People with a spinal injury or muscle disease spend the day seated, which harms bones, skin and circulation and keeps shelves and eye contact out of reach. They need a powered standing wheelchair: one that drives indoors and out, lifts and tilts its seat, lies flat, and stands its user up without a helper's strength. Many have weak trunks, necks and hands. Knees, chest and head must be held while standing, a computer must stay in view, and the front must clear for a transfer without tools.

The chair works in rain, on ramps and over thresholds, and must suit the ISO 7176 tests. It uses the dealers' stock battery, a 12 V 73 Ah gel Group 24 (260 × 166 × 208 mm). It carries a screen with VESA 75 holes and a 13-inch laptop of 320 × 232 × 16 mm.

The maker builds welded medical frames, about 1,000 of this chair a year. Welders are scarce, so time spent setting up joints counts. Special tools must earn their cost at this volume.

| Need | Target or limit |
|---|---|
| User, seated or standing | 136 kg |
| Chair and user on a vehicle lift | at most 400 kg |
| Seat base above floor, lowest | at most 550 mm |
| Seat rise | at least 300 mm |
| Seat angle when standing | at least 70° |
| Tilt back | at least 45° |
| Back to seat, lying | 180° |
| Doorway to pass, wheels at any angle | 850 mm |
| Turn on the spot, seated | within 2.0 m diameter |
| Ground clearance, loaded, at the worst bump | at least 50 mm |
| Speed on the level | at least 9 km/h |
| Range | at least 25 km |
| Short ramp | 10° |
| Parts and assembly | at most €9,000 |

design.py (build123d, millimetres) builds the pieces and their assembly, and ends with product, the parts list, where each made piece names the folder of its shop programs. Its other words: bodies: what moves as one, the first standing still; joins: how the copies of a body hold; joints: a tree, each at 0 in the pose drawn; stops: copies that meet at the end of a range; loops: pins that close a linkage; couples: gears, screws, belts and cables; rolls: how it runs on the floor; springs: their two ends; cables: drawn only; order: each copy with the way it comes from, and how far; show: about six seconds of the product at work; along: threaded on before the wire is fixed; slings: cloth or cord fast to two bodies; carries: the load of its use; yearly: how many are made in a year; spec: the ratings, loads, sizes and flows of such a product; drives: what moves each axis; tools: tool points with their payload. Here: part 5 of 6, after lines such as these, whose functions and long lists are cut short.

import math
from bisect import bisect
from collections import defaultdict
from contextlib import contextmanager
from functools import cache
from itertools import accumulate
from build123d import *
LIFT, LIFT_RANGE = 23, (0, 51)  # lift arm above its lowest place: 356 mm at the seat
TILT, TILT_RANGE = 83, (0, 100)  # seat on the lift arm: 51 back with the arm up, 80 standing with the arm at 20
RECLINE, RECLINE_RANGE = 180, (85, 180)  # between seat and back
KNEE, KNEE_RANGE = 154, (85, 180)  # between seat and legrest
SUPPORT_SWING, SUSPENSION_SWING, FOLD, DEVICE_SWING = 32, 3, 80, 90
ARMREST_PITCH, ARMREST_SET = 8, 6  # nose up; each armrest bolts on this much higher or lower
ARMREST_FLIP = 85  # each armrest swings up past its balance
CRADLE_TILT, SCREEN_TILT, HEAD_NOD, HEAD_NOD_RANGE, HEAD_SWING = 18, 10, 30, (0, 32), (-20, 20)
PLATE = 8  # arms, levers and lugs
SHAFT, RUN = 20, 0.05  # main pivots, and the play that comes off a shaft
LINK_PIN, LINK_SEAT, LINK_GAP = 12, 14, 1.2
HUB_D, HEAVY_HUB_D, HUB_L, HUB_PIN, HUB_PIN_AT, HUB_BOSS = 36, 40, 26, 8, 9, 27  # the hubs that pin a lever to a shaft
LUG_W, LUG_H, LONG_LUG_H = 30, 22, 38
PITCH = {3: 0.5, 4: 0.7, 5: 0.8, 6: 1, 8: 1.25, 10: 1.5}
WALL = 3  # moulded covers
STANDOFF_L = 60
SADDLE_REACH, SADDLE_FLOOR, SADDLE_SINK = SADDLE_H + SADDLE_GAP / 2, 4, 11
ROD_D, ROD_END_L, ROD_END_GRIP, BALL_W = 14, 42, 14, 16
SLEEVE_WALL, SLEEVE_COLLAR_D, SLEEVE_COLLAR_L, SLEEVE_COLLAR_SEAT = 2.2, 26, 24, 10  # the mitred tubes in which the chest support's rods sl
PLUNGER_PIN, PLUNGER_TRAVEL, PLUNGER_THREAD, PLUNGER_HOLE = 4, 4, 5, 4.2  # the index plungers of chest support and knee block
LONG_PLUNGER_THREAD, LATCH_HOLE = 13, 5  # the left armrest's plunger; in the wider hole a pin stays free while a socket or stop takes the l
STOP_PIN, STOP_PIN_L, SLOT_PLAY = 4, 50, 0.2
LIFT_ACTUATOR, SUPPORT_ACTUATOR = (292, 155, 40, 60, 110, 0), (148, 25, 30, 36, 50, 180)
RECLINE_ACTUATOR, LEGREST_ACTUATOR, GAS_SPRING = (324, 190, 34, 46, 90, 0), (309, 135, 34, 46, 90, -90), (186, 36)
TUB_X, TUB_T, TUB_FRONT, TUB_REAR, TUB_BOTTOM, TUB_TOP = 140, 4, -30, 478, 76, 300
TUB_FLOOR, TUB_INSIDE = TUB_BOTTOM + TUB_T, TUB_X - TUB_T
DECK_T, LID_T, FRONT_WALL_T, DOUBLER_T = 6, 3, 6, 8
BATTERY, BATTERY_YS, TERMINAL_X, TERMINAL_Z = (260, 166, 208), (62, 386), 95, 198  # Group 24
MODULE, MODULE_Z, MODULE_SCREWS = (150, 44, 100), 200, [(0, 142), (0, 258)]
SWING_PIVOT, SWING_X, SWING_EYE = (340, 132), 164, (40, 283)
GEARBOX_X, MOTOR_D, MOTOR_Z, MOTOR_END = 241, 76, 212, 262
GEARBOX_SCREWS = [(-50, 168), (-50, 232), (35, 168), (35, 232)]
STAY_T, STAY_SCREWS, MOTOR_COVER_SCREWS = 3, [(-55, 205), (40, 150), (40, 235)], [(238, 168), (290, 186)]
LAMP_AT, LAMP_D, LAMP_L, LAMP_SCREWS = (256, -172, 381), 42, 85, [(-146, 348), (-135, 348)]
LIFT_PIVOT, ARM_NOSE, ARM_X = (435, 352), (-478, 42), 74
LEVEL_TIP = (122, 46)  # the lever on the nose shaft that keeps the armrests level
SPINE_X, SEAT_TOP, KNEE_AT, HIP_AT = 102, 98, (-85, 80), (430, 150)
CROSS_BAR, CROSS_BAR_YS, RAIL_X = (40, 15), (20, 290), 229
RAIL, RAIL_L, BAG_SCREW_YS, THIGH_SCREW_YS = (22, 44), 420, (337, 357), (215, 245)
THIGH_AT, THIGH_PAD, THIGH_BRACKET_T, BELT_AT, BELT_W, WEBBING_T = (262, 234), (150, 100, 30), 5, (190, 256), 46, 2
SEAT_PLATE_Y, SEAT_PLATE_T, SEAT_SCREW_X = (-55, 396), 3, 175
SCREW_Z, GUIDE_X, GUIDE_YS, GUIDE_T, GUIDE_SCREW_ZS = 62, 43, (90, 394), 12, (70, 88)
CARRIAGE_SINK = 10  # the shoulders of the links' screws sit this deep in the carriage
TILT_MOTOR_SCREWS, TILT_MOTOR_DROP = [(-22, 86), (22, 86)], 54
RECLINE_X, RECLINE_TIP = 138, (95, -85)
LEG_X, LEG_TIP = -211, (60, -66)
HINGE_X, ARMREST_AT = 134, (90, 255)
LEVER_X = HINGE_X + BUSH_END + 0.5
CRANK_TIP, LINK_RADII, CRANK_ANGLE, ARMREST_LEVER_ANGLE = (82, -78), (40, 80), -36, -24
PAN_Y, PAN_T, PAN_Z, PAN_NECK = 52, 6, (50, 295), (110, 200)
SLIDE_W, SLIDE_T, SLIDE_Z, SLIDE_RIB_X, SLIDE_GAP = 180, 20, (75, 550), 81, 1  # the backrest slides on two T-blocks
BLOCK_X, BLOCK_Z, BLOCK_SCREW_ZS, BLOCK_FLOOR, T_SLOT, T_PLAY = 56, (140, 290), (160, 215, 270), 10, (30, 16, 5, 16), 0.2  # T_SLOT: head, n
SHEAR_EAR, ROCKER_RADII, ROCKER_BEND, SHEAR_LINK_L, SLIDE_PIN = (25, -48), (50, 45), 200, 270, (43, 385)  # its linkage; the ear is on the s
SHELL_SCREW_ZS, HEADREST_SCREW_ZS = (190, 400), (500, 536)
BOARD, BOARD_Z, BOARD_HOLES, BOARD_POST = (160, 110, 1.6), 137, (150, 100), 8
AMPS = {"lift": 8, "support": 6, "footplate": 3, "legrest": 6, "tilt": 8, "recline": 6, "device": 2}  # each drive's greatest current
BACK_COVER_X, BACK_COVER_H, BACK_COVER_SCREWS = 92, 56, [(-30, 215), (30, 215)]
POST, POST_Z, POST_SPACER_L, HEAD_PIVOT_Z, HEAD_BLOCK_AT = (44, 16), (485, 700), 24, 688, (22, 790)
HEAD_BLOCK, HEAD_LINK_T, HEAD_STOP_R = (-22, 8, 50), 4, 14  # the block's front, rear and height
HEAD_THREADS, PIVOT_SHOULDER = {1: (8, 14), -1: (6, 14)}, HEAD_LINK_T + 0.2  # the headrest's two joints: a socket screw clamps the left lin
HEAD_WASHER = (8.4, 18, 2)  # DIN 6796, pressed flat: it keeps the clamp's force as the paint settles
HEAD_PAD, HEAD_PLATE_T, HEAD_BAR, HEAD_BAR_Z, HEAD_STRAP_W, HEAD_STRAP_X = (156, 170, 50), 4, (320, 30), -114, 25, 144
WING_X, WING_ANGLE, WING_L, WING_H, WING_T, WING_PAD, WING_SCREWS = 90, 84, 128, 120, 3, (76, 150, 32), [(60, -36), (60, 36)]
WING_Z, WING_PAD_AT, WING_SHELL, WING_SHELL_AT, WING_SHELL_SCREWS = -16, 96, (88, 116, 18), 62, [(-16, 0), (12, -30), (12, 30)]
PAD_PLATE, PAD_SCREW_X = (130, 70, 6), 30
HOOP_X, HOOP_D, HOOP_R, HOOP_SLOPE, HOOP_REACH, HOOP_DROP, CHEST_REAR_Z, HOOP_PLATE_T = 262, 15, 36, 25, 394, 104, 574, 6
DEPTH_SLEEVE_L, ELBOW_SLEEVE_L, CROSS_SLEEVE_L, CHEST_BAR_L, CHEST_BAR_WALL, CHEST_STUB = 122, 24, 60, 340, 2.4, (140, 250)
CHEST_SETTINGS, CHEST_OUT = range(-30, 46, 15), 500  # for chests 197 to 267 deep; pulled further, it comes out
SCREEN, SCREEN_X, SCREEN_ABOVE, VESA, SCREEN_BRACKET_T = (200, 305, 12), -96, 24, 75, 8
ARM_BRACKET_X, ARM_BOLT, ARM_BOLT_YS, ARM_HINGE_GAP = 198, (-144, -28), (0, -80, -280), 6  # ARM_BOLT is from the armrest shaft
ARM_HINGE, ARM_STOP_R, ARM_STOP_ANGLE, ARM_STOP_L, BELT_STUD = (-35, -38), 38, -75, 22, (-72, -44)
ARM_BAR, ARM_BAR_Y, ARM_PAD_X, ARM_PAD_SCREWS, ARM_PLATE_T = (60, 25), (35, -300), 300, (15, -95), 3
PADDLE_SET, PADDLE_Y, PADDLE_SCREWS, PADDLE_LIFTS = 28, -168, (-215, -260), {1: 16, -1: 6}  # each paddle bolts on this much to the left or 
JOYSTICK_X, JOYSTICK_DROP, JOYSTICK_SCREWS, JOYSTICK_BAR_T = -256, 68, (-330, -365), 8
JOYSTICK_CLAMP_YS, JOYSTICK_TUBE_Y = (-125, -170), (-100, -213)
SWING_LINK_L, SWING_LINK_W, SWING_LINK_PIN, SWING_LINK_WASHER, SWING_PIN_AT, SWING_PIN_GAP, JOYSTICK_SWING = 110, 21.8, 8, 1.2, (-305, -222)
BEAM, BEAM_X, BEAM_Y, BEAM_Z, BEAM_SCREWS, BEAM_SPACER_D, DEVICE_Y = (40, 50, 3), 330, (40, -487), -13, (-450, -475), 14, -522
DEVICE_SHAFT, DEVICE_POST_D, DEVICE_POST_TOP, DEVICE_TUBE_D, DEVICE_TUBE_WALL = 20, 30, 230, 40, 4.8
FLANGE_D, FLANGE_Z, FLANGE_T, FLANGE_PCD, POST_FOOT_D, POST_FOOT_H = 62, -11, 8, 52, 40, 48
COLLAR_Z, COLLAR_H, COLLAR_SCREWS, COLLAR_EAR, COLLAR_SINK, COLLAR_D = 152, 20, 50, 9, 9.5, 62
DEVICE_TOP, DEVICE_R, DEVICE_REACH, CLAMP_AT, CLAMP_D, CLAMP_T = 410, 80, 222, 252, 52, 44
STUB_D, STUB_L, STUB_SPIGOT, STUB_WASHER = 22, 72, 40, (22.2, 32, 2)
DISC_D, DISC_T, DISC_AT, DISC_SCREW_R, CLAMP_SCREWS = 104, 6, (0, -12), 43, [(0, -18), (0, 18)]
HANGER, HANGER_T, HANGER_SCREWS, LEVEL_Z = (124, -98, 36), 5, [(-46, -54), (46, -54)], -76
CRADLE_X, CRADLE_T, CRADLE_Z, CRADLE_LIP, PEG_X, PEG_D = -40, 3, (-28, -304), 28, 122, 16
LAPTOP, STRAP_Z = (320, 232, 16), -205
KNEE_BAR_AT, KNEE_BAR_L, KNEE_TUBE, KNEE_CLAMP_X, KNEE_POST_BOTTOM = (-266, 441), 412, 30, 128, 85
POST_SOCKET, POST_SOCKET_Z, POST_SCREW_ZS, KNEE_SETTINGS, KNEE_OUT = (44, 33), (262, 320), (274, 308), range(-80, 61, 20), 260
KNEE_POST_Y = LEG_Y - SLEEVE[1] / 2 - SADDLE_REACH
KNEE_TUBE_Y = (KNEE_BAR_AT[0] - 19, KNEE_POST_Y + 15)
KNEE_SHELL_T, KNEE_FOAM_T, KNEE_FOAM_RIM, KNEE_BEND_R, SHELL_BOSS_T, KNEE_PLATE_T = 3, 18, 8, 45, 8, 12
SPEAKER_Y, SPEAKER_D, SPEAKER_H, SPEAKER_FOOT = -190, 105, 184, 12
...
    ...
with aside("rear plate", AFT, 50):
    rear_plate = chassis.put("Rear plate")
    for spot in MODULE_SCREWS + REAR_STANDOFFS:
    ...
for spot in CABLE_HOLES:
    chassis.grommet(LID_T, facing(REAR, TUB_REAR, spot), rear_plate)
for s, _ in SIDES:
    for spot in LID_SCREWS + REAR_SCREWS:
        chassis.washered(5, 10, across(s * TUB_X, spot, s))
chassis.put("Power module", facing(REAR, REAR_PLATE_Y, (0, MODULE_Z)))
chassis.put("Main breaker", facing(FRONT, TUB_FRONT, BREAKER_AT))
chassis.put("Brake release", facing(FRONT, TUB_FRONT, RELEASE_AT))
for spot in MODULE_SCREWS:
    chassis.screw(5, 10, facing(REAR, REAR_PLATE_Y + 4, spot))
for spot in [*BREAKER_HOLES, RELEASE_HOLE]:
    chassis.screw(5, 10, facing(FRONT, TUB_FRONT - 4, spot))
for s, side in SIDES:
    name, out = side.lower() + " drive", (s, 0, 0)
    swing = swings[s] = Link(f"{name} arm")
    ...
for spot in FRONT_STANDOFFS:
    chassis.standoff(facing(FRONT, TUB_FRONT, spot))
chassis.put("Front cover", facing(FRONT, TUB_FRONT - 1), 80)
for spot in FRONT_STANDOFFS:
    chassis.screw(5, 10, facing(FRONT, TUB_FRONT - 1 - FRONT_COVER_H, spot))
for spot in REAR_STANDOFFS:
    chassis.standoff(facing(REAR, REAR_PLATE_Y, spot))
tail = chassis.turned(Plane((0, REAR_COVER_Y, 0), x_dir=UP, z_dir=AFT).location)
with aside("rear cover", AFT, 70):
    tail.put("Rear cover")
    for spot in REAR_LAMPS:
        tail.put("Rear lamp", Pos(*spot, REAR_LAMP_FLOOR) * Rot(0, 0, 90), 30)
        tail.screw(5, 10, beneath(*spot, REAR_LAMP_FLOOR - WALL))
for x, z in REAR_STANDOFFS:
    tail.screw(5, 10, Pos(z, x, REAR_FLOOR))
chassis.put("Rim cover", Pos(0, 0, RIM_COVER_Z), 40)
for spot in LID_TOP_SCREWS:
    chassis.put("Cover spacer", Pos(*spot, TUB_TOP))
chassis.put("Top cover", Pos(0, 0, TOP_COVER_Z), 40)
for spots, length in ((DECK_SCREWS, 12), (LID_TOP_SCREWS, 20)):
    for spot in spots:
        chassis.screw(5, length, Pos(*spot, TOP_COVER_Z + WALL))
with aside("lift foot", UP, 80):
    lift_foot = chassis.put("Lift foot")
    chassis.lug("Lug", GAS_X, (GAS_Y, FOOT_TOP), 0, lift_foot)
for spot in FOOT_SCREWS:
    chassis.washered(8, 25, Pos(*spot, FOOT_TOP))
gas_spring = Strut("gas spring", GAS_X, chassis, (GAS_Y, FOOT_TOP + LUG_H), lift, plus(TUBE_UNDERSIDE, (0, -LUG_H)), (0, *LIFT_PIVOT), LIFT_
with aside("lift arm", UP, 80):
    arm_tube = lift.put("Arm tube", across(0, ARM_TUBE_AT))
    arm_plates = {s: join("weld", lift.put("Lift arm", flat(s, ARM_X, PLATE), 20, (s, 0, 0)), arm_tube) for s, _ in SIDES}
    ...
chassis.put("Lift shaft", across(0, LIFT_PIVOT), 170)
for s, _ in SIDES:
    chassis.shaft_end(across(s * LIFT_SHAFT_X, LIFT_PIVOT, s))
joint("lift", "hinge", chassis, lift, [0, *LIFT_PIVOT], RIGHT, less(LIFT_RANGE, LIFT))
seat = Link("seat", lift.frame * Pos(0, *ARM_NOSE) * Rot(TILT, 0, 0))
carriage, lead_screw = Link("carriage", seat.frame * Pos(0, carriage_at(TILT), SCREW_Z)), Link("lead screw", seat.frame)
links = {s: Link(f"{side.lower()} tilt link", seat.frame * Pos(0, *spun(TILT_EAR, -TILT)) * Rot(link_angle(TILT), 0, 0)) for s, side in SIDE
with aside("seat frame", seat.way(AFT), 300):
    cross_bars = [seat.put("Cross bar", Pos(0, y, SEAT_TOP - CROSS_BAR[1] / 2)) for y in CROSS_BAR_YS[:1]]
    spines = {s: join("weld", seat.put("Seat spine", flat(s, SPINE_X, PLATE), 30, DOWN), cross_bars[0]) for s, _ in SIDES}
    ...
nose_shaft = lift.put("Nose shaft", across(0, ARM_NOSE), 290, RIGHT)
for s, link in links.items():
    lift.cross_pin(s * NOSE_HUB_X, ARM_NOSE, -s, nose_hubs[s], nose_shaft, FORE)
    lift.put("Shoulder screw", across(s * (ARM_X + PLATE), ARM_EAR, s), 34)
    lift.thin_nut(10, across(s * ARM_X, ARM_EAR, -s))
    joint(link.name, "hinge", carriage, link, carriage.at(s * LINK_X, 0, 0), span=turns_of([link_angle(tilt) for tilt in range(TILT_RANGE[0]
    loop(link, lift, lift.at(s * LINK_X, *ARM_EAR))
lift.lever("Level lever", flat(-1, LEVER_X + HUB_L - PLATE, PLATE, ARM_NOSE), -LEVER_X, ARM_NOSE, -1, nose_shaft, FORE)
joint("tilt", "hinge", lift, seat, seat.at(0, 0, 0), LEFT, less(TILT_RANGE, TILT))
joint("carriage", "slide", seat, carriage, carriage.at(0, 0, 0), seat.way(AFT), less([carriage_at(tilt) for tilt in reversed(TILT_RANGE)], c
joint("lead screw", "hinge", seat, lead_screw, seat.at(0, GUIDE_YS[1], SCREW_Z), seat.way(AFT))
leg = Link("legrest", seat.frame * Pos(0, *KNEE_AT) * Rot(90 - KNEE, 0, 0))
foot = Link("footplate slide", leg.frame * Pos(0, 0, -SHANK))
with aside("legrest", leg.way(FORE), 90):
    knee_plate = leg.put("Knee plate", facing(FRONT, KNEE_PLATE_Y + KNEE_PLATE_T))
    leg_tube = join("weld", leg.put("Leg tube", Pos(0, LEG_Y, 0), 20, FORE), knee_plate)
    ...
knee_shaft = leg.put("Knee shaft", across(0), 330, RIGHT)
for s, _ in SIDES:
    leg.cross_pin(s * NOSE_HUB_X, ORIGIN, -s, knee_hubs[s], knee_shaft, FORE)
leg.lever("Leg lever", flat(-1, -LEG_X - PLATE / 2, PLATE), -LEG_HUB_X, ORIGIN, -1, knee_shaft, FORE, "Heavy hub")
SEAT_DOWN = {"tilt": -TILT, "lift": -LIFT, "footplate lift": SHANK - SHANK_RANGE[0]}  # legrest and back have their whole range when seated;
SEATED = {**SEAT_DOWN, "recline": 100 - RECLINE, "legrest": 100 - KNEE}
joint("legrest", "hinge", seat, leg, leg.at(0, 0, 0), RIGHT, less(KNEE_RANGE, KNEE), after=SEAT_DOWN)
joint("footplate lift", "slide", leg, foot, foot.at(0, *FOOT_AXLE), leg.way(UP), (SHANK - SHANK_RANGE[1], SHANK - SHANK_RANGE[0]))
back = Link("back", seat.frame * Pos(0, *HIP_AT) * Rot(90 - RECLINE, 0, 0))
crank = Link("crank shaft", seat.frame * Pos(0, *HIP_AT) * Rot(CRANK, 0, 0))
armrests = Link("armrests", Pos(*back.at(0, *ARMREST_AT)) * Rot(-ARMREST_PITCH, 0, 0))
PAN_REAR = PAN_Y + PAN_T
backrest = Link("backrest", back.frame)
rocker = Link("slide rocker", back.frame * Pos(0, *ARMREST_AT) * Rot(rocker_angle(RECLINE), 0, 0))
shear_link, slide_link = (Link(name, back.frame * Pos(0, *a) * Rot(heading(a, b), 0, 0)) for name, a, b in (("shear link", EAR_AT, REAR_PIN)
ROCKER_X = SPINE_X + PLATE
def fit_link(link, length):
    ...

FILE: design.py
def pin_link(on, point):
    on.put("Shoulder screw", across(-ROCKER_X, point, -1), 30)
    on.thin_nut(10, across(-SPINE_X, point))


fit_link(shear_link, SHEAR_LINK_L)
pin_link(seat, SHEAR_PIN)
with aside("back", back.way(UP), 80):
    pan = back.put("Back pan", facing(FRONT, PAN_REAR))
    hinges = {s: join("weld", back.put(f"{side} back hinge", flat(s, HINGE_X, PLATE), 20, (s, 0, 0)), pan) for s, side in SIDES}
    for s, _ in SIDES:
        for point in (ORIGIN, ARMREST_AT):
            back.bush("20x11.5", across(s * HINGE_X, point, -s), hinges[s])
        back.put("Slide block", Pos(s * BLOCK_X, 0, 0), 20, FORE)
    for spot in BLOCK_SCREWS:
        back.put("Block sleeve", facing(FRONT, PAN_Y, spot))
        back.screw(6, 16, facing(FRONT, PAN_Y - BLOCK_FLOOR, spot))
    for spot in BOARD_SCREWS:
        back.put("Standoff M3x8", facing(REAR, PAN_REAR, spot), 10)
    back.put("Seat board", facing(REAR, PAN_REAR + BOARD_POST, (0, BOARD_Z)), 40)
    for spot in BOARD_SCREWS:
        back.screw(3, 6, facing(REAR, PAN_REAR + BOARD_POST + BOARD[2], spot))
for s, _ in SIDES:
    crank.put("Hip spacer", across(s * HIP_SPACER_X, ORIGIN, s), 40, UP)
hip_shaft = crank.put("Hip shaft", across(0), 340)
with aside("rocker", back.way(UP), 80):
    plate = rocker.put("Slide rocker", flat(-1, SPINE_X, PLATE))
    rocker.bush("20x11.5", across(-ROCKER_X, ORIGIN, -1), plate)
    fit_link(slide_link, SLIDE_LINK_L)
    pin_link(rocker, ROCKER_FRONT)
armrests.put("Hip spacer", across(-HIP_SPACER_X, ORIGIN, -1), 60, (0, 0.6, 0.8))
armrest_shaft = armrests.put("Armrest shaft", across(0), 470)
pin_link(rocker, ROCKER_REAR)
with aside("backrest", back.way(UP), 230):
    backrest.put("Back slide")
    shell = backrest.put("Back shell", facing(REAR, SHELL_Y), 20, FORE)
    for spot in SHELL_SCREWS:
        backrest.screw(5, 12, facing(FRONT, PAN_Y - SLIDE_T - WALL, spot))
backrest.put("Link spacer", across(-SLIDE_W / 2, SLIDE_PIN, -1), 30, AFT)
backrest.put("Long shoulder screw", across(-SLIDE_W / 2, SLIDE_PIN, -1), 50)
LEVER_PLATE_X = LEVER_X + HUB_L - PLATE
crank.lever("Bell crank", flat(-1, LEVER_PLATE_X, PLATE), -LEVER_X, ORIGIN, -1, hip_shaft)
crank.lever("Crank lever", flat(1, LEVER_PLATE_X, PLATE), LEVER_X, ORIGIN, 1, hip_shaft, FORE)
for s, side in SIDES:
    armrests.lever("Link lever", flat(s, LEVER_PLATE_X, PLATE) * Rot(0, 0, ARMREST_LEVER_ANGLE), s * LEVER_X, ORIGIN, s, armrest_shaft)
    fit_rod(f"{side.lower()} armrest rod", "Armrest rod", s, crank, CRANK_PIN, armrests, ARMREST_PIN)
fit_rod("level rod", "Level rod", -1, lift, plus(ARM_NOSE, LEVEL_TIP), crank, CRANK_TIP)
joint("recline", "hinge", seat, back, back.at(0, 0, 0), RIGHT, less(RECLINE_RANGE, RECLINE), after={**SEAT_DOWN, "legrest": SEATED["legrest"]})
joint("crank shaft", "hinge", seat, crank, back.at(0, 0, 0))
joint("armrests", "hinge", back, armrests, armrests.at(0, 0, 0))
RECLINES = range(RECLINE_RANGE[0], RECLINE_RANGE[1] + 1)
joint("back slide", "slide", back, backrest, back.at(0, *SLIDE_PIN), back.way(UP), turns_of([slide_rise(recline) for recline in RECLINES], 0))
joint(rocker.name, "hinge", back, rocker, rocker.at(-ROCKER_X, 0, 0), span=turns_of([rocker_angle(recline) for recline in RECLINES], rocker_angle(RECLINE)))
for link, on, to, length in ((shear_link, seat, rocker, SHEAR_LINK_L), (slide_link, rocker, backrest, SLIDE_LINK_L)):
    joint(link.name, "hinge", on, link, link.at(-ROCKER_X, 0, 0))
    loop(link, to, link.at(-ROCKER_X, length, 0))

recline_actuator = Strut("recline actuator", RECLINE_X, seat, (CROSS_BAR_YS[0], BAR_BOTTOM - LONG_LUG_H), back, RECLINE_TIP, back.at(0, 0, 0), (RECLINE - RECLINE_RANGE[1], RECLINE - RECLINE_RANGE[0]))
recline_actuator.put("Recline actuator", AFT, 50).pin_base(1).pin_tip(1)
drive("recline", recline_actuator.copies, 410, 490, 3)  # 5 kN on an arm of 82 to 127
legrest_actuator = Strut("legrest actuator", LEG_X, seat, (CROSS_BAR_YS[1], BAR_BOTTOM - LONG_LUG_H), leg, LEG_TIP, leg.at(0, 0, 0), (KNEE - KNEE_RANGE[1], KNEE - KNEE_RANGE[0]))
legrest_actuator.put("Legrest actuator", FORE, 50).pin_base(-1).pin_tip(-1)
drive("legrest", legrest_actuator.copies, 280, 330, 4)  # 5 kN on an arm of 56 to 89

# ---------------------------------------------------------------- rails, cushions and thigh supports
RAIL_FACE = RAIL_X + RAIL[0]

for s, _ in SIDES:
    seat.put("Seat rail", Plane((s * RAIL_X, RAIL_Y, SEAT_TOP), x_dir=(s, 0, 0), z_dir=(0, -s, 0)).location, 30, (s, 0, 0))
    for y in CROSS_BAR_YS:
        for offset in BAR_END_SCREWS:
            seat.screw(6, 35, across(s * RAIL_FACE, (y + offset, RAIL_SCREW_Z), s))
BRACKET_FACE, thigh_plates = RAIL_FACE + THIGH_BRACKET_T, {}
for s, side in SIDES:
    with aside(f"{side.lower()} thigh support", (s, 0, 0), 60):
        seat.put("Thigh bracket", flat(s, RAIL_FACE, THIGH_BRACKET_T))
        thigh_plates[s] = seat.put("Pad plate", across(s * RAIL_FACE, THIGH_AT, -s))
        for spot in THIGH_PAD_SCREWS:
            seat.screw(6, 10, across(s * BRACKET_FACE, spot, s))
    for y in THIGH_SCREW_YS:
        seat.screw(6, 35, across(s * BRACKET_FACE, (y, RAIL_SCREW_Z), s))
        seat.lock_nut(6, across(s * RAIL_X, (y, RAIL_SCREW_Z), -s))
        lead_in([-s * 9, 0, 0], seat.way((0, 0, 60)))
seat_plate = seat.put("Seat plate", Pos(0, 0, SEAT_TOP))
lead_in(seat.way((0, 0, 70)), seat.way((0, -300, 0)), seat.way((0, 0, 200)))
for spot in SEAT_SCREWS:
    seat.screw(6, 16, Pos(*spot, SEAT_TOP + SEAT_PLATE_T))
join("glue", seat.put("Seat cushion", Pos(0, 0, SEAT_TOP + SEAT_PLATE_T)), seat_plate)
for s, plate in thigh_plates.items():
    join("glue", seat.put("Thigh pad", across(s * (RAIL_FACE - PAD_PLATE[2]), THIGH_AT, -s)), plate)
join("glue", backrest.put("Back cushion", facing(REAR, SHELL_Y), 50, FORE), shell)
back.put("Back cover", facing(REAR, PAN_REAR), 60)
for spot in BACK_COVER_SCREWS:
    back.screw(5, 10, facing(REAR, PAN_REAR + WALL, spot))

# ---------------------------------------------------------------- the chest support's sockets, and the headrest
DEPTH = Pos(0, *CHEST_REAR) * Rot(90 + HOOP_SLOPE, 0, 0)  # z runs forward along the hoops
sockets, HOOP_PLATE_Y = backrest.turned(DEPTH), SLIDE_REAR + HOOP_PLATE_T
with aside("chest sockets", back.way(AFT), 160):
    plate = backrest.put("Hoop plate", facing(FRONT, HOOP_PLATE_Y))
    bar = join("weld", sockets.put("Hoop bar", Plane((-HOOP_X, 0, 0), x_dir=UP, z_dir=LEFT).location, 20, DOWN), plate)
    latch_seats = [sockets.collar((s * HOOP_X, 0, DEPTH_SLEEVE_L), UP, FORE, join("weld", sockets.mitre("Depth sleeve", (s * HOOP_X, 0, 0), UP, (-s, 0, 0)), bar)) for s, _ in SIDES]
for spot in HOOP_SCREWS:
    backrest.screw(6, 20, facing(REAR, HOOP_PLATE_Y, spot))

for z in HEADREST_SCREW_ZS:
    backrest.put("Post spacer", facing(REAR, HOOP_PLATE_Y, (0, z)))
head = Link("headrest", back.frame * Pos(0, *HEAD_BLOCK_AT) * Rot(HEAD_NOD, 0, 0))
head_links = {s: Link(f"{side.lower()} headrest link", back.frame) for s, side in SIDES}
HEAD_FACE, LINK_FACE = HEAD_BLOCK[0], POST[0] / 2 + HEAD_LINK_T
post = backrest.put("Headrest post", Pos(0, HEAD_PIVOT[0], 0), 20, AFT)
for z in HEADREST_SCREW_ZS:
    backrest.cap_screw(6, 60, facing(REAR, HEAD_PIVOT[0] + POST[1] / 2, (0, z)))
with aside("headrest", back.way(UP), 40):
    block = head.put("Headrest block")
    block_pin = head.spring_pin(STOP_PIN, STOP_PIN_L, across(-STOP_PIN_L / 2, (-HEAD_STOP_R, 0)), [block])
    plates = {s: link.put("Headrest link", flat(s, POST[0] / 2 + 0.1 * (s < 0), HEAD_LINK_T), 12, (s, 0, 0)) for s, link in head_links.items()}
    head.put("Pivot screw", across(-POST[0] / 2, ORIGIN, -1))
    nod_washer = head.put("Spring washer", across(LINK_FACE), 6)
    head.cap_screw(8, 16, across(LINK_FACE + HEAD_WASHER[2]))
    plate = head.put("Head plate", facing(FRONT, HEAD_FACE))
    for spot in HEAD_SCREWS:
        head.cap_screw(5, 35, facing(REAR, HEAD_BLOCK[1], spot))
    for s, side in SIDES:
        wing = head.turned(Pos(0, HEAD_FACE, WING_Z) * Rot(0, 90 - 90 * s, 0))
        leg_face = wing.turned(WING_LEG.location * Pos(WING_SHELL_AT, 0, 0))
        with aside(f"{side.lower()} wing", head.way((s, 0, 0)), 60):
            wing_plate = wing.put("Wing plate")
            for spot in WING_SHELL_SCREWS:
                leg_face.clinch_nut(beneath(*spot, 0), wing_plate)
            leg_face.put("Wing shell", Pos(0, 0, WING_T))
            for spot in WING_SHELL_SCREWS:
                leg_face.screw(5, 8, Pos(*spot, WING_T + WALL))
            join("glue", leg_face.put("Wing pad", beneath(WING_PAD_AT - WING_SHELL_AT, 0, 0)), wing_plate)
        for spot in WING_SCREWS:
            wing.washered(5, 8, facing(REAR, WING_T, spot))
    join("glue", head.put("Head pad", facing(FRONT, HEAD_FACE - HEAD_PLATE_T), 90), plate)
    head.put("Head strap", HERE, 20, AFT)
    for s, _ in SIDES:
        head.screw(5, 8, facing(REAR, HEAD_FACE + WEBBING_T + 1, (s * HEAD_STRAP_X, HEAD_BAR_Z)))
post_pin = backrest.spring_pin(STOP_PIN, STOP_PIN_L, across(-STOP_PIN_L / 2, plus(HEAD_PIVOT, (0, -HEAD_STOP_R))), [post])
backrest.put("Pivot screw", across(-POST[0] / 2, HEAD_PIVOT, -1))
reach_washer = backrest.put("Spring washer", across(LINK_FACE, HEAD_PIVOT), 6)
backrest.cap_screw(8, 16, across(LINK_FACE + HEAD_WASHER[2], HEAD_PIVOT))
joint("headrest reach", "hinge", backrest, head_links[1], back.at(LINK_FACE, *HEAD_PIVOT), span=HEAD_SWING, holds_by=[reach_washer, plates[1]])
joint("headrest nod", "hinge", head_links[1], head, head.at(LINK_FACE, 0, 0), span=less(HEAD_NOD_RANGE, HEAD_NOD), holds_by=[nod_washer, plates[1]])
joint(head_links[-1].name, "hinge", backrest, head_links[-1], back.at(-LINK_FACE, *HEAD_PIVOT), span=HEAD_SWING)
loop(head_links[-1], head, head.at(-LINK_FACE, 0, 0))
for name, stop, ends in (("headrest reach", post_pin, HEAD_SWING), ("headrest nod", block_pin, less(HEAD_NOD_RANGE, HEAD_NOD))):
    stops.extend({"joint": name, "at": angle, "between": [plates[1], stop]} for angle in ends)

# ---------------------------------------------------------------- chest support
SWING_RANGE = less(JOYSTICK_SWING, JOYSTICK_SWING[0])
TRANSFER = {**SEATED, "recline": 120 - RECLINE, "device arm": DEVICE_SWING, "cradle tilt": -30, "joystick swing": SWING_RANGE[1]}
CHEST_FREE = {**TRANSFER, **{f"{side.lower()} chest latch": PLUNGER_TRAVEL for _, side in SIDES}}
chest = Link("chest support", back.frame)
breast = chest.turned(Pos(0, *CHEST_AT) * Rot(-SCREEN_TILT, 0, 0))
with aside(chest.name, sockets.way(UP), DEPTH_SLEEVE_L):
    bar = breast.put("Chest bar", across(0))
    for s, _ in SIDES:
        join("weld", breast.put("Chest stub", across(0, ORIGIN, s), 40), bar)
    clamps = [on_bar(s * PAD_SCREW_X, ORIGIN, -1) for s, _ in SIDES]
    with aside("chest pad", breast.way(AFT), 30):
        plate = breast.put("Pad plate", facing(REAR, SADDLE_REACH))
        lowers = [breast.clamp_seat(at, 10) for at in clamps]
    for at, lower in zip(clamps, lowers):
        breast.shut_clamp(at, lower, bar)
    at = on_bar(SCREEN_X, ORIGIN, 1)
    with aside("screen", breast.way(FORE), 30):
        breast.put("Screen bracket", facing(FRONT, -SADDLE_REACH, (SCREEN_X, 0)))
        lower = breast.clamp_seat(at, 10)
        breast.put("Screen", facing(FRONT, -SADDLE_REACH - SCREEN_BRACKET_T, (SCREEN_X, VESA_Y)))
        for x, z in VESA_HOLES:
            breast.screw(4, 14, facing(REAR, -SADDLE_REACH, (SCREEN_X + x, z)))
    breast.shut_clamp(at, lower, bar)
    join("glue", breast.put("Chest pad", facing(REAR, SADDLE_REACH + PAD_PLATE[2])), plate)
    hoops = []
    for s, side in SIDES:
        elbow, inward = chest.turned(Pos(s * HOOP_X, *CHEST_AT)), (-s, 0, 0)
        with aside(f"{side.lower()} elbow", (s, 0, 0), 80):
            upright = elbow.mitre("Elbow sleeve", (0, 0, 0), UP, inward)
            level = join("weld", elbow.mitre("Cross sleeve", (0, 0, 0), inward, UP), upright)
            seats = [elbow.collar((0, 0, ELBOW_SLEEVE_L), UP, FORE, upright), elbow.collar((-s * CROSS_SLEEVE_L, 0, 0), inward, DOWN, level)]
        hoops.append(chest.turned(DEPTH).put("Chest hoop", Pos(s * HOOP_X, 0, 0), 40, xyz((DEPTH.inverse() * Pos(0, *CHEST_REAR) * Pos(*UP)).position)))
        for place in seats:
            elbow.set_screw(8, 8, place * Pos(0, 0, HOOP_D / 2))
chest_pins = [latch(f"{side.lower()} chest latch", sockets, place * Pos(0, 0, SLEEVE_COLLAR_D / 2)) for (_, side), place in zip(SIDES, latch_seats)]
joint(chest.name, "slide", backrest, chest, sockets.at(HOOP_X, 0, LATCH_AT), sockets.way(UP), (CHEST_SETTINGS[0], CHEST_OUT), comes_out=True, holds_by=[chest_pins[0], hoops[0]], after=CHEST_FREE)

# ---------------------------------------------------------------- armrests, joystick and device arm
BAR_OUT, BAR_TOP = ARM_BAR_X + ARM_BAR[0] / 2, ARM_BAR[1] / 2
BRACKET_IN = ARM_BRACKET_X + HUB_L - PLATE
rests = {}
for s, side in SIDES:
    flap, out = Link(f"{side.lower()} armrest", armrests.frame * Pos(0, *ARM_BOLT)), (s, 0, 0)
    rest = rests[s] = flap.turned(Rot(s * ARMREST_SET, 0, 0))
    with aside(f"{flap.name} bracket", out, 130):
        bracket = armrests.put("Armrest bracket", flat(s, BRACKET_IN, PLATE))
        hub = armrests.hub(s * ARM_BRACKET_X, ORIGIN, s, bracket)
        join("weld", armrests.put("Hinge pin", across(s * BRACKET_IN, ARM_PIVOT, s), 45, (-s, 0, 0)), bracket)
        stop_pin = join("weld", armrests.put("Stop pin", across(s * BRACKET_IN, ARM_STOP, s), 30, (-s, 0, 0)), bracket)
    armrests.cross_pin(s * ARM_BRACKET_X, ORIGIN, s, hub, armrest_shaft)
    with aside(flap.name, out, 40):
        hinge = flap.put("Armrest hinge", flat(s, ARM_HINGE_X, PLATE))
        hub = join("weld", flap.put("Hinge hub", across(s * HINGE_HUB_X, ARM_HINGE, s), 30), hinge)
        flap.bush("20x11.5", across(s * HINGE_HUB_X, ARM_HINGE, -s), hub)
        flap.bush("20x11.5", across(s * (HINGE_HUB_X + HUB_L), ARM_HINGE, s), hub)
        rest.put("Armrest bar", facing(FRONT, 0, (s * ARM_BAR_X, 0)), 20, out)
        for y in ARM_BOLT_YS[:2]:
            rest.screw(8, 16, across(s * ARM_HINGE_X, (y, 0), -s))
    armrests.shaft_end(across(s * (BRACKET_IN + HINGE_PIN_L), ARM_PIVOT, s))
    free, held = {**CHEST_FREE, "chest support": CHEST_OUT}, {}
    if s > 0:  # with the seat tilted and reclined, the latch keeps the device arm from falling back on the user
        held["holds_by"] = [latch("armrest latch", flap, across(ARM_HINGE_X + PLATE, ARM_LATCH), "Long index plunger"), bracket]
        free["armrest latch"] = PLUNGER_TRAVEL
    joint(f"{flap.name} flip", "hinge", armrests, flap, armrests.at(s * HINGE_HUB_X, *ARM_PIVOT), RIGHT, (0, ARMREST_FLIP), after=free, **held)
    stops.extend({"joint": f"{flap.name} flip", "at": angle, "between": [hinge, stop_pin]} for angle in (0, ARMREST_FLIP))
left, right = rests[1], rests[-1]

MOUNT_Z = -BAR_TOP - JOYSTICK_DROP - JOYSTICK_BAR_T  # the links hang under this level
swing_links = [Link(f"{name} swing link", right.frame * Pos(*point, MOUNT_Z) * Rot(0, 0, SWING_LINK_ANGLE)) for name, point in zip(("inner", "outer"), SWING_PINS)]
console = Link("joystick console", right.frame)
clamps = [Plane((-ARM_BAR_X, y, -BAR_TOP - SADDLE_REACH), x_dir=RIGHT, z_dir=FORE).location for y in JOYSTICK_CLAMP_YS]
lowers = [right.clamp_seat(at, 16) for at in clamps]
with aside("joystick mount", right.way(DOWN), 30):
    corner = (*JOYSTICK_POST_AT, -BAR_TOP - SADDLE_REACH)
    tube = right.mitre("Joystick tube", corner, AFT, DOWN)
    post = join("weld", right.mitre("Joystick post", corner, DOWN, AFT), tube)
    join("press", right.put("Bar cap", facing(REAR, JOYSTICK_TUBE_Y[0], corner[::2]), 8), tube)
    join("weld", right.put("Joystick base", Pos(0, 0, MOUNT_Z), 10, DOWN), post)
    with aside("joystick", right.way(FORE), 20):
        console.put("Joystick bar", Pos(0, 0, MOUNT_Z))
        case = console.turned(Pos(JOYSTICK_X, JOYSTICK_REAR, MOUNT_Z + JOYSTICK_BAR_T + JOYSTICK_FOOT))
        step([case.add("Joystick"), case.add("Charging socket", JOYSTICK_SLOPE.location * Pos(0, -14, -9))], right.way(UP), 20)
        for spot in CONSOLE_SCREWS:
            console.screw(5, 16, beneath(*spot, MOUNT_Z))
        bars, console_grips, grips = [], [], []
        for link, point in zip(swing_links, CONSOLE_PINS):
            console.put("Link washer", beneath(*point, MOUNT_Z), 6)
            bars.append(link.put("Swing link", beneath(0, 0, -SWING_LINK_WASHER), 6))
            console_grips.append(console.put("Disc spring", beneath(*point, MOUNT_Z - SWING_LINK_WASHER - PLATE), 6))
            console.put("Link screw", beneath(*point, MOUNT_Z), 24)
    for point in SWING_PINS:
        right.put("Link washer", beneath(*point, MOUNT_Z), 30, RIGHT)
        grips.append(right.put("Disc spring", beneath(*point, MOUNT_Z - SWING_LINK_WASHER - PLATE), 6))
        right.put("Link screw", beneath(*point, MOUNT_Z), 24)
for at, lower in zip(clamps, lowers):
    right.shut_clamp(at, lower, tube)
joint("joystick swing", "hinge", right, swing_links[0], swing_links[0].at(0, 0, 0), right.way(DOWN), SWING_RANGE, holds_by=[grips[0], bars[0]])
joint(swing_links[1].name, "hinge", right, swing_links[1], swing_links[1].at(0, 0, 0), right.way(DOWN), SWING_RANGE, holds_by=[grips[1], bars[1]])
joint(console.name, "hinge", swing_links[0], console, swing_links[0].at(SWING_LINK_L, 0, 0), right.way(UP), SWING_RANGE, holds_by=[console_grips[0], bars[0]])
loop(swing_links[1], console, swing_links[1].at(SWING_LINK_L, 0, 0), right.way(UP))
stops.extend({"joint": "joystick swing", "at": angle, "between": bars} for angle in SWING_RANGE)
right.put("Armrest bag", Plane((-BAR_OUT, 0, 0), x_dir=DOWN, z_dir=RIGHT).location)
for y in ARM_BOLT_YS[:2]:
    right.screw(8, 12, across(-BAR_OUT - 4, (y, 0), -1))

device = Link("device arm", left.frame * Pos(BEAM_X, DEVICE_Y, 0))
for y in BEAM_BOLT_YS:
    left.put("Beam spacer", across(BAR_OUT, (y, 0)))
with aside("device beam", LEFT, 55):
    beam = left.put("Device beam", facing(FRONT, 0, (BEAM_X, BEAM_Z)))
    join("press", left.put("Beam cap", facing(REAR, BEAM_Y[0], (BEAM_X, BEAM_Z)), 6), beam)
    swivel_motor = [left.add("Swivel motor", Pos(BEAM_X, DEVICE_Y, 0)), device.add("Swivel motor shaft")]
    step(swivel_motor, left.way(FORE), 120)
    for y in BEAM_SCREWS:
        left.screw(6, 16, across(BEAM_X + BEAM[0] / 2, (y, BEAM_Z)))
for y in BEAM_BOLT_YS:
    left.cap_screw(8, 60, across(BEAM_X + BEAM[0] / 2, (y, 0)))
for s, rest in rests.items():
    plate = rest.put("Arm plate", Pos(s * ARM_PAD_X, 0, BAR_TOP))
    for y in ARM_PAD_SCREWS:
        rest.screw(5, 12, Pos(s * ARM_BAR_X, y, BAR_TOP + ARM_PLATE_T))
    join("glue", rest.put("Arm pad", Pos(s * ARM_PAD_X, 0, BAR_TOP + ARM_PLATE_T)), plate)
    top = BAR_TOP + PADDLE_LIFTS[s]
    for y in PADDLE_SCREWS:
        rest.put(f"Paddle spacer {PADDLE_LIFTS[s]}", Pos(s * ARM_BAR_X, y, BAR_TOP))
    plate = rest.put("Paddle plate", Pos(s * ARM_BAR_X - PADDLE_SET, 0, top))
    for y in PADDLE_SCREWS:
        rest.screw(5, PADDLE_LIFTS[s] + 14, Pos(s * ARM_BAR_X, y, top + ARM_PLATE_T))
    join("glue", rest.put("Hand paddle", Pos(s * ARM_BAR_X - PADDLE_SET, PADDLE_Y, top + ARM_PLATE_T)), plate)

with aside("device post", device.way(UP), 20):
    post = device.put("Device post", Pos(0, 0, FLANGE_Z))
    post_foot = device.put("Post foot", Pos(0, 0, FLANGE_Z), POST_FOOT_H + 4, DOWN)
    device.spring_pin(HUB_PIN, POST_FOOT_D, across(-POST_FOOT_D / 2, (0, FLANGE_Z + FOOT_PIN_Z)), (post_foot, post))
for spot in FLANGE_SCREWS:
    device.cap_screw(5, 16, Pos(*spot, FLANGE_Z + FLANGE_T))


def split_collar(piece, z, bar):
    for half, turn in ((piece, 0), (f"{piece} cap", 180)):
        join("clamp", device.turned(Pos(0, 0, z) * Rot(0, 0, turn)).put(half, HERE, 30, AFT), bar)
    for s, _ in SIDES:
        device.cap_screw(5, 20, facing(FRONT, -COLLAR_EAR, (s * COLLAR_SCREWS / 2, z + COLLAR_H / 2)))


split_collar("Post collar", COLLAR_Z - COLLAR_H, post)
tube = device.put("Device tube", HERE, DEVICE_POST_TOP - COLLAR_Z + 10)
split_collar("Tube collar", COLLAR_Z, tube)
for s, _ in SIDES:
    device.cap_screw(5, 35, beneath(0, s * COLLAR_SCREWS / 2, COLLAR_Z - COLLAR_H))
cradle = Link("cradle", device.frame * Pos(-CLAMP_AT, 0, DEVICE_TOP) * Rot(CRADLE_TILT, 0, 0))
tube_end = Link(device.name, cradle.frame * across(CLAMP_AT - DEVICE_REACH, ORIGIN, -1))
stub = join("glue", tube_end.put("Tube stub", HERE, STUB_SPIGOT + 5), tube)
DISC_Y = CLAMP_T / 2 + DISC_T
CRADLE_Y = DISC_Y + HANGER_T
with aside("cradle", device.way(RIGHT), 80):
    cradle.put("Cradle clamp", facing(FRONT, 0))
    tilt_disc = cradle.put("Tilt disc", facing(FRONT, DISC_Y), 20, AFT)
    for spot in CLAMP_SCREWS:
        cradle.screw(6, 16, facing(REAR, DISC_Y, spot))
    hanger = cradle.put("Hanger", facing(FRONT, CRADLE_Y), 20, AFT)
    tray = cradle.put("Cradle", Pos(CRADLE_X, CRADLE_Y, 0), 30, AFT)
    for spot in DISC_SCREWS:
        cradle.screw(6, 25 if spot[1] < 0 else 20, facing(FRONT, CLAMP_T / 2, spot))
        cradle.lock_nut(6, facing(REAR, CRADLE_Y + CRADLE_T * (spot[1] < 0), spot))
    for spot in HANGER_SCREWS:
        cradle.screw(5, 16, facing(FRONT, DISC_Y, spot))
        cradle.lock_nut(5, facing(REAR, CRADLE_Y + CRADLE_T, spot))
    join("glue", cradle.put("Spirit level", facing(FRONT, DISC_Y, (0, LEVEL_Z))), hanger)
    pegs = []
    for x, z in PEGS:
        pegs.append(cradle.put("Cradle peg", facing(REAR, CRADLE_Y + CRADLE_T, (CRADLE_X + x, z))))
        cradle.screw(5, 10, facing(FRONT, CRADLE_Y, (CRADLE_X + x, z)))
tube_end.put("Stub washer", Pos(0, 0, STUB_COLLAR + CLAMP_D + 0.6))
stop_pin = tube_end.spring_pin(STOP_PIN, STOP_PIN_L, facing(REAR, -STOP_PIN_L / 2, (0, STUB_PIN_AT)), [stub])
tilt_screw = cradle.set_screw(8, 10, facing(FRONT, (RUN - STUB_D) / 2))
laptop = join("rests", cradle.put("Laptop", facing(REAR, CRADLE_Y + CRADLE_T, (CRADLE_X, CRADLE_Z[1] + LAPTOP[1] / 2)), 40), tray, *pegs)

order.append({"put": [join("tie", cradle.add("Laptop strap", Pos(CRADLE_X, CRADLE_Y, STRAP_Z)), laptop, tray)], "in_place": "tied"})
joint("device arm", "hinge", left, device, device.at(0, 0, FLANGE_Z), device.way(UP), (0, DEVICE_SWING))
drive("device arm", swivel_motor, 12, 18, 15)
joint("cradle tilt", "hinge", device, cradle, cradle.at(0, 0, 0), span=(-CRADLE_SWING, CRADLE_SWING), holds_by=[tilt_screw, stub])
stops.extend({"joint": "cradle tilt", "at": round(s * CRADLE_SWING, 2), "between": [tilt_disc, stop_pin]} for s in (-1, 1))

# ---------------------------------------------------------------- knee block, belt and bag
knee_block, SOCKET_FACE = Link("knee block", foot.frame), KNEE_POST_Y + SADDLE_REACH - POST_SOCKET[1]
socket = foot.put("Post socket", Pos(0, KNEE_POST_Y, 0), 20, FORE)
for spot in POST_SCREWS:
    foot.screw(6, 40, facing(FRONT, SOCKET_FACE, spot))
with aside(knee_block.name, foot.way(UP), KNEE_OUT):
    knee_tube = knee_block.put("Knee tube", Pos(0, 0, KNEE_BAR_AT[1]))
    post = join("weld", knee_block.put("Knee post", Pos(0, KNEE_POST_Y, 0), 40, DOWN), knee_tube)
    join("press", knee_block.put("Post plug", beneath(0, KNEE_POST_Y, KNEE_POST_BOTTOM), 8), post)
    join("weld", knee_block.put("Knee nut", facing(FRONT, KNEE_TUBE_Y[0], (0, KNEE_BAR_AT[1]))), knee_tube)
    bar = knee_block.put("Cross tube", across(0, KNEE_BAR_AT), 230)
    knee_block.put("Knob", facing(FRONT, KNEE_TUBE_Y[0] - PLATE + KNOB_STUD, (0, KNEE_BAR_AT[1])), 28)
    for s, side in SIDES:
        at = on_bar(s * KNEE_CLAMP_X, KNEE_BAR_AT, -1)
        place = Pos(s * KNEE_CLAMP_X, KNEE_BAR_AT[0] + SADDLE_REACH + SHELL_BOSS_T, KNEE_BAR_AT[1]) * Rot(0, 90 - 90 * s, 0)
        with aside(f"{side.lower()} knee pad", foot.way(AFT), 40):
            shell = knee_block.put("Knee shell", place)
            join("weld", knee_block.put("Shell boss", place * FRONT.location), shell)
            lower = knee_block.clamp_seat(at, 10)
            join("glue", knee_block.put("Knee liner", place, 150, AFT), shell)
        knee_block.shut_clamp(at, lower, bar)
        join("press", knee_block.put("Bar cap", across(s * KNEE_BAR_L / 2, KNEE_BAR_AT, s), 8), bar)
    knee_block.put("Speaker", Pos(0, SPEAKER_Y, KNEE_BAR_AT[1] + KNEE_TUBE / 2))
    knee_block.screw(6, 40, beneath(0, SPEAKER_Y, KNEE_BAR_AT[1] - KNEE_TUBE / 2))
knee_pin = latch("knee latch", foot, facing(FRONT, SOCKET_FACE, (0, KNEE_LATCH_Z)))
KNEE_DOWN = POST_SOCKET_Z[1] + KNEE_TUBE / 2 - KNEE_BAR_AT[1]
joint(knee_block.name, "slide", foot, knee_block, foot.at(0, KNEE_POST_Y, KNEE_LATCH_Z), foot.way(UP), (KNEE_DOWN, KNEE_OUT), comes_out=True, holds_by=[knee_pin, post], after={**SEATED, "knee latch": PLUNGER_TRAVEL})
stops.append({"joint": knee_block.name, "at": KNEE_DOWN, "between": [knee_tube, socket]})

slings = []
for s, side in SIDES:
    half = Link(armrests.name, seat.frame).add(f"{side} belt half")
    order.append({"put": [half], "in_place": "threaded"})
    seat.screw(6, 10, across(s * (BRACKET_FACE + WEBBING_T + 1), BELT_AT, s))
    armrests.screw(6, 10, across(s * (BRACKET_IN - WEBBING_T - 1), plus(ARM_BOLT, BELT_STUD), -s))
    slings.append([half, seat.name, armrests.name])
seat.put("Seat bag", Pos(-RAIL_FACE, BAG_SCREW_YS[0], RAIL_SCREW_Z) * Rot(LIFT - TILT, 0, 0) * Plane((0, 0, 0), x_dir=DOWN, z_dir=RIGHT).location)
for y in BAG_SCREW_YS:
    seat.screw(6, 35, across(-RAIL_FACE - WEBBING_T, (y, RAIL_SCREW_Z), -1))
    seat.lock_nut(6, across(-RAIL_X, (y, RAIL_SCREW_Z)))

# ================================================================ what each piece is
STEEL, STRONG, SHAFTING = "mild steel S235", "structural steel S355", "steel C45"
TEMPERED = "alloy steel 42CrMo4"  # bought quenched and tempered
SHEET_ALLOY, BAR_ALLOY, PROFILE_ALLOY = "aluminium 5052-H32", "aluminium 6061-T6", "aluminium 6063-T6"
BLACK, ANODISED = "#1b1c1e paint", "#1b1c1e anodised"
MADE = [
    (STEEL, BLACK, "Chassis tub, Bulkhead, Side doubler, Shaft lug, Tie down, Outrigger, Battery lid, Rear plate, Fender stay, Swing hub, Swing tube, Tube end, Support socket, "
                   "Lattice plate, Nose plate, Link lever, Leg tube, Knee tube, Knee nut, Headrest link, Pad plate, Screen bracket, Arm plate, Joystick bar, Knee shell, Shell boss, "
                   "Thigh bracket, Hoop plate, Head plate, Hinge hub, Paddle plate, Joystick tube, Joystick post, Joystick base"),
    (STRONG, BLACK, "Front wall, Deck, Deck doubler, Well doubler, Lever hub, Heavy hub, Arm tube, Cross bar, Back pan, Knee plate, Knee post, Cross tube, Chest hoop, Hoop bar, "
                    "Lug, Long lug, Lift rib, Swing arm, Left caster fork, Right caster fork, Support crown, Support cheek, Support lever, Left support arm, Right support arm, Lift foot, Lift arm, Level lever, Tilt link, Seat spine, "
                    "Left back hinge, Right back hinge, Bell crank, Armrest bracket, Leg lever, Knee cheek, Left footplate arm, Right footplate arm, Caster axle, Support stem, "
                    "Slide rocker, Shear link, Slide link, Armrest hinge, Hinge pin, Depth sleeve, Elbow sleeve, Cross sleeve, Chest bar, Chest stub, Crank lever, Footplate hub, Stop pin"),
    (SHAFTING, "zinc steel", "Swing stub, Caster stub, Wheel hub, Lift shaft, Foot axle, Sleeve collar"),
    (TEMPERED, "zinc steel", "Support shaft, Nose shaft, Guide rod, Hip shaft, Armrest shaft, Knee shaft"),
    (TEMPERED, BLACK, "Caster stem"),
    (SHEET_ALLOY, BLACK, "Seat plate, Calf plate, Hanger, Cradle, Wing plate, Tilt disc"),
    (SHEET_ALLOY, "aluminium", "Spoke chevron, Caster trim"),
    (BAR_ALLOY, ANODISED, "Carriage, Hip spacer, Device post, Cradle clamp, Level rod, Armrest rod, Headrest block, Swing link, Post foot, Post collar, Post collar cap, Tube collar, Tube collar cap"),
    (BAR_ALLOY, "aluminium", "Tube stub"),
    ("aluminium 7075-T6", ANODISED, "Front guide plate, Rear guide plate"),
    (PROFILE_ALLOY, ANODISED, "Clamp seat, Clamp cap, Seat rail, Back slide, Headrest post, Armrest bar, Leg sleeve, Device beam, Post socket"),
    (PROFILE_ALLOY, BLACK, "Device tube"),
    ("aluminium A380", BLACK, "Rim half, Footplate"),
    ("aluminium A356", BLACK, "Caster arm"),
    ("ABS", "#1b1c1e plastic", "Top cover, Front cover, Rear cover, Left motor cover, Right motor cover, Fender, Spoke trim, Back shell, Back cover, Wing shell"),
    ("ABS", "#8c8e92 plastic", "Rim cover"),
    ("acetal (POM)", "black plastic", "Slide block"),
    ("foam", "#161616 foam", "Battery pad, Seat cushion, Back cushion, Head pad, Wing pad, Chest pad, Arm pad, Hand paddle, Thigh pad, Calf pad, Knee liner"),
    ("FR4", "green", "Seat board"),
]
pieces = {name: {"folder": name.lower().replace(" ", "_"), "material": material, "finish": finish} for material, finish, names in MADE for name in names.split(", ")}


def thread(m, start, end, male=False):
    return {"male": male, "d": m, "pitch": PITCH[m], "from": list(start), "to": list(end)}


def unit(name, *parts):
    """A bought unit and its parts: (piece, material, finish, grams, threads ...)."""
    for piece, material, finish, grams, *threads in parts:
        pieces[piece] = {"bought": name, "material": material, "finish": finish, "grams": grams, **({"threads": threads} if threads else {})}


def actuator(piece, newtons, holds, size, grams):
    name = f"electric linear actuator 24 V {AMPS[piece.split()[0].lower()]} A, {newtons} N, stroke {size[1]}, self-locking to {holds} N, with end switches and position sensor"
    unit(name, (piece, "aluminium and steel", BLACK, grams), (f"{piece} rod", "stainless steel", "chrome", round(grams / 4)))


pieces.update(bought)
for size, text, grams in (("12x9", "12 x 14 x 9, flange 20", 4), ("20x11.5", "20 x 23 x 11.5, flange 30", 12), ("25x11.5", "25 x 28 x 11.5, flange 35", 15),
                          ("20x16.5", "20 x 23 x 16.5, flange 30", 16), ("25x16.5", "25 x 28 x 16.5, flange 35", 20)):
    unit(f"flanged composite bush {text}", (f"Bush {size}", "mild steel strip with sintered bronze and PTFE lining", "tin-plated steel", grams))
unit("headed pin 10 x 26 with circlip groove, hardened", ("Eye pin", "hardened steel", "zinc steel", 22))
pieces.update({f"Stem bearing {ring} ring": {"bought": "BEARING 6002"} for ring in ("inner", "outer")})
unit("shaft circlip DIN 471 10 x 1, groove 9.6 x 1.1", ("Circlip", "spring steel", "blackened spring steel", 0.4))
unit("large washer DIN 440 M10, 11 x 34 x 3", ("Shaft washer", "steel", "zinc steel", 19))
unit("large washer ISO 7093 M8, 8.4 x 24 x 2", ("Axle washer", "steel", "zinc steel", 6))
unit("support ring DIN 988 S 22 x 32 x 2", ("Stub washer", "steel", "zinc steel", 6))
for d, length, grams, shear in ((4, 50, 3, 13), (8, 35, 9, 53), (8, 40, 10, 53), (10, 50, 20, 84), (10, 80, 32, 84)):
    unit(f"coiled spring pin ISO 8748 {d} x {length}, heavy duty, {shear} kN", (f"Spring pin {d}x{length}", "spring steel", "blackened spring steel", grams))
unit("needle thrust bearing AXK 1226 with washers AS 1226 and LS 1226", ("Thrust washer", "bearing steel", "steel", 3), ("Thrust cage", "bearing steel", "steel", 12))
unit("spacer sleeve 15.1 x 19 x 22", ("Bearing spacer", "steel", "zinc steel", 18))
unit("spacer sleeve 12.1 x 18 x 20", ("Link spacer", "steel", "zinc steel", 22))
unit("compression limiter 6.2 x 9 x 10", ("Block sleeve", "steel", "zinc steel", 2.6))
unit("spacer sleeve 6.5 x 16 x 24", ("Post spacer", "aluminium", ANODISED, 11))
for length in PADDLE_LIFTS.values():
    unit(f"spacer sleeve 5.5 x 16 x {length}", (f"Paddle spacer {length}", "aluminium", ANODISED, length / 2))
unit("spacer sleeve 5.5 x 12 x 9", ("Cover spacer", "aluminium", "aluminium", 2))
unit("spacer sleeve 8.5 x 14 x 49", ("Beam spacer", "steel", "zinc steel", 37))
unit("parallel key DIN 6885 A 6 x 6 x 28", ("Axle key", "steel C45", "steel", 8))
for piece, d, length, grams in (("Shoulder screw", LINK_PIN, SHOULDER_L, 36), ("Carriage screw", LINK_PIN, SHOULDER_L + CARRIAGE_SINK, 45), ("Long shoulder screw", LINK_PIN, 30, 54),
                                ("Link screw", SWING_LINK_PIN, SHOULDER_L, 11), ("Pivot screw", SWING_LINK_PIN, PIVOT_SHOULDER, 9)):
    m, tip = SHOULDER_SCREW[d][:2]
    unit(f"socket shoulder screw {d} x {length:g}, M{m}, 12.9", (piece, "alloy steel", "blackened steel", grams, thread(m, (0, 0, 0), (0, 0, -tip), True)))
unit("disc spring DIN 2093 B 16, 8.2 x 16 x 0.6, pressed from 1.05 to 0.8", ("Disc spring", "spring steel", "blackened spring steel", 0.7))
unit("conical spring washer DIN 6796, 8.4 x 18 x 2, pressed flat from 2.6", ("Spring washer", "spring steel", "blackened spring steel", 3))
unit("thrust washer 8.4 x 16 x 1.2", ("Link washer", "phosphor bronze", "bronze", 1.5))
unit("mini index plunger M8, pin 4, travel 4, sprung, with rest position", ("Index plunger", "steel", "zinc steel", 4, thread(8, (0, 0, 0), (0, 0, -PLUNGER_THREAD), True)),
     ("Index plunger pin", "stainless steel and PA6", "black plastic", 5))
unit(f"index plunger M8 x {LONG_PLUNGER_THREAD}, pin 4, travel 4, sprung, with rest position", ("Long index plunger", "steel", "zinc steel", 6, thread(8, (0, 0, 0), (0, 0, -LONG_PLUNGER_THREAD), True)),
     ("Long index plunger pin", "stainless steel and PA6", "black plastic", 6))
unit("stick-on spirit level 34 x 14", ("Spirit level", "acrylic", "#78b030 plastic", 3))
unit("round buffer 16 x 20 with M5 thread", ("Cradle peg", "PA6 and steel", "black plastic", 7, thread(5, (0, 0, 0), (0, 0, 9))))
for m, length, grams in ((5, STANDOFF_L, 24), (3, BOARD_POST, 2)):
    unit(f"male-female hexagon standoff M{m} x {length} + 6", (f"Standoff M{m}x{length}", "steel", "zinc steel", grams, thread(m, (0, 0, 0), (0, 0, -6), True), thread(m, (0, 0, length), (0, 0, max(length - 15, 1.5)))))
unit("male rod end M8 with a 16 wide ball, 10 kN", ("Rod end", "zinc steel", "zinc steel", 33, thread(8, (0, 0, ROD_END_L), (0, 0, 18), True)), ("Rod end ball", "bearing steel", "chrome", 12))
for piece, name in (("Socket cap", "push-on cap 34"), ("Bar cap", "push-on cap 20"), ("Stem plug", "hole plug 25"), *((f"Grommet {t}", f"grommet 26 for a 30 hole in {t} sheet") for t in (LID_T, TUB_T, FRONT_WALL_T))):
    unit(name, (piece, "rubber EPDM", "black rubber", 5))
for piece, size in (("Leg tube cap", "50 x 40"), ("Beam cap", "40 x 50"), ("Outrigger cap", "30 x 30"), ("Post plug", "20 x 20")):
    unit(f"tube plug {size}", (piece, "rubber EPDM", "black rubber", 5))
unit(f"oval knob 44 with M8 x {KNOB_STUD} stud", ("Knob", "PA6 and steel", "black plastic", 28, thread(8, (0, 0, 0), (0, 0, KNOB_STUD), True)))

actuator("Lift actuator", 12000, 12000, LIFT_ACTUATOR, 3400)
actuator("Support actuator", 4000, 8000, SUPPORT_ACTUATOR, 800)
actuator("Recline actuator", 5000, 6000, RECLINE_ACTUATOR, 1500)
actuator("Legrest actuator", 5000, 6000, LEGREST_ACTUATOR, 1400)
actuator("Footplate actuator", 2500, 2500, (LEG_CLOSED, LEG_STROKE), 1000)
unit("gas spring 22/10, 1000 N, stroke 36, with clevis ends", ("Gas spring", "steel", BLACK, 260), ("Gas spring rod", "steel", "chrome", 90))
for piece, rate, grams in (("Drive shock", 128, 340), ("Caster shock", 40, 200)):
    unit(f"coil-over oil shock absorber, 150 between eyes, spring {rate} N/mm", (piece, "aluminium", BLACK, 200), (f"{piece} rod", "steel", "chrome", 150), (f"{piece} spring", "spring steel", BLACK, grams))
for s, side in SIDES:
    inner = SWING_X + PLATE
    feet = [thread(8, (s * inner, *spot), (s * (inner + 16), *spot)) for spot in GEARBOX_SCREWS] + [thread(6, (s * GEARBOX_X, *spot), (s * (GEARBOX_X - 13), *spot)) for spot in STAY_SCREWS]
    unit(f"wheelchair gear motor 24 V 450 W with 24:1 gearbox and spring brake with release switch, {side.lower()} hand", (f"{side} gearmotor", "aluminium and steel", "#55585c paint", 7200, *feet),
         (f"{side} drive axle", "alloy steel", "steel", 370, thread(10, (0, 0, AXLE_END), (0, 0, AXLE_END - 21))))
    face = GEARBOX_X + STAY_T
    unit(f"LED head lamp 24 V 3 W with indicator, {side.lower()} hand", (f"{side} lamp", "aluminium", BLACK, 190, *(thread(5, (s * face, *spot), (s * (face + 11), *spot)) for spot in LAMP_SCREWS)),
         (f"{side} lamp reflector", "PC", "chrome", 3), (f"{side} lamp lens", "PC", "clear", 8), (f"{side} indicator lens", "PC", "clear", 1))
unit("LED tail lamp 24 V 1 W", ("Rear lamp", "PC", "#a01414 plastic", 25, thread(5, (0, 0, 0), (0, 0, 9))))
unit("foam-filled tyre 3.00-8", ("Drive tyre", "rubber", "black rubber", 2700))
unit("caster wheel 200 x 60 with two sealed bearings, bore 15", ("Caster tyre", "rubber", "black rubber", 750), ("Caster hub", "PA6-GF30", "black plastic", 330))

unit("wheel 100 x 30 with bearings, bore 8", ("Support wheel", "PA6 and polyurethane", "black plastic", 170))
unit("gel battery 12 V 73 Ah, Group 24", ("Battery", "lead and PP", "#3a3d40 plastic", 23000))
unit("wheelchair power module 24 V 120 A, with two motor bridges, brake and lamp outputs", ("Power module", "aluminium", "aluminium", 1100))
unit("main circuit breaker and switch 63 A 24 V", ("Main breaker", "PA6", "black plastic", 130))
unit("brake release lever with two Bowden cables", ("Brake release", "PA6 and steel", "#e0c010 plastic", 120))
unit("trapezoidal lead screw Tr16 x 4 with bronze flange nut", ("Lead screw", "steel C45", "steel", 460), ("Lead nut", "phosphor bronze", "bronze", 150))
unit("worm gear motor 24 V 8 A, 19 N m, 48 rpm, with hollow shaft and position sensor", ("Tilt motor", "aluminium and steel", BLACK, 1800, *(thread(6, (x, z - SCREW_Z, 0), (x, z - SCREW_Z, -12)) for x, z in TILT_MOTOR_SCREWS)),
     ("Tilt motor output", "steel", "steel", 80))
x = BEAM[0] / 2 - BEAM[2]
unit("worm gear motor 24 V 2 A, 12 N m, 2.5 rpm, with end switches", ("Swivel motor", "aluminium and steel", BLACK, 850, *(thread(6, (x, y - DEVICE_Y, BEAM_Z), (x - 14, y - DEVICE_Y, BEAM_Z)) for y in BEAM_SCREWS)),
     ("Swivel motor shaft", "steel", "steel", 290, *(thread(5, (*spot, FLANGE_Z), (*spot, FLANGE_Z - FLANGE_T)) for spot in FLANGE_SCREWS)))
unit("wheelchair joystick module 24 V with display, power key, horn and XLR charging socket", ("Joystick", "PC-ABS", "#1b1c1e plastic", 620, *(thread(5, (0, y - JOYSTICK_REAR, -JOYSTICK_FOOT), (0, y - JOYSTICK_REAR, 10 - JOYSTICK_FOOT)) for y in JOYSTICK_SCREWS)),
     ("Charging socket", "PA6", "#d8c818 plastic", 6))
unit("convertible laptop 13 inch, 20 V 45 W", ("Laptop", "aluminium", "#b09080 paint", 1300))
unit("portable screen 14 inch, 5 V 8 W, VESA 75", ("Screen", "aluminium and glass", "#b4b6ba paint", 650, *(thread(4, (x, y - VESA_Y, 0), (x, y - VESA_Y, 7)) for x, y in VESA_HOLES)))
unit("wireless loudspeaker with its own cell, on a tripod foot", ("Speaker", "aluminium", "#3c3e42 paint", 920, thread(6, (0, 0, 0), (0, 0, 13))))
for piece, name, grams in (("Foot strap", "foot strap 50 with hook and loop", 40), ("Laptop strap", "strap 22 with buckle", 30), ("Left belt half", "belt half 46 with tongue", 100), ("Right belt half", "belt half 46 with buckle", 160),
                           ("Head strap", "forehead strap 25 with hook and loop", 30), ("Armrest bag", "armrest bag", 220), ("Seat bag", "side bag", 300)):
    unit(name, (piece, "fabric", "#141414 fabric", grams))


def along(link, *points):
    return [(link.name, link.at(*point)) for point in points]


def cable(d, *runs, finish="black rubber"):
    stations = [station for run in runs for station in run]
    spots = [Vector(point) for _, point in stations]
    ways = [(b - a).normalized() for a, b in zip(spots, spots[1:])]
    return {"d": d, "finish": finish, "through": [[name, point, xyz((u + v).normalized())] for (name, point), u, v in zip(stations, ways[:1] + ways, ways + ways[-1:])]}


POLE_Z, SOCKET_TOP, SOCKET_Y = TUB_FLOOR + TERMINAL_Z - 4, MODULE_Z + MODULE[2] / 2 + 5, REAR_PLATE_Y + 19
PLUG_Y, PLUG_Z = PAN_REAR + BOARD_POST + BOARD[2] + 5, BOARD_Z - BOARD[1] / 2


def to_module(s, x, z, socket):
    """From the well between the batteries, over the rear one and down into a socket of the power module."""
    return along(chassis, (s * x, 302, z), (s * x, 390, z + 5), (s * x, 478, z), (s * (x - 10), 506, z + 6), (s * (socket + 8), SOCKET_Y + 8, 280), (s * socket, SOCKET_Y, SOCKET_TOP))
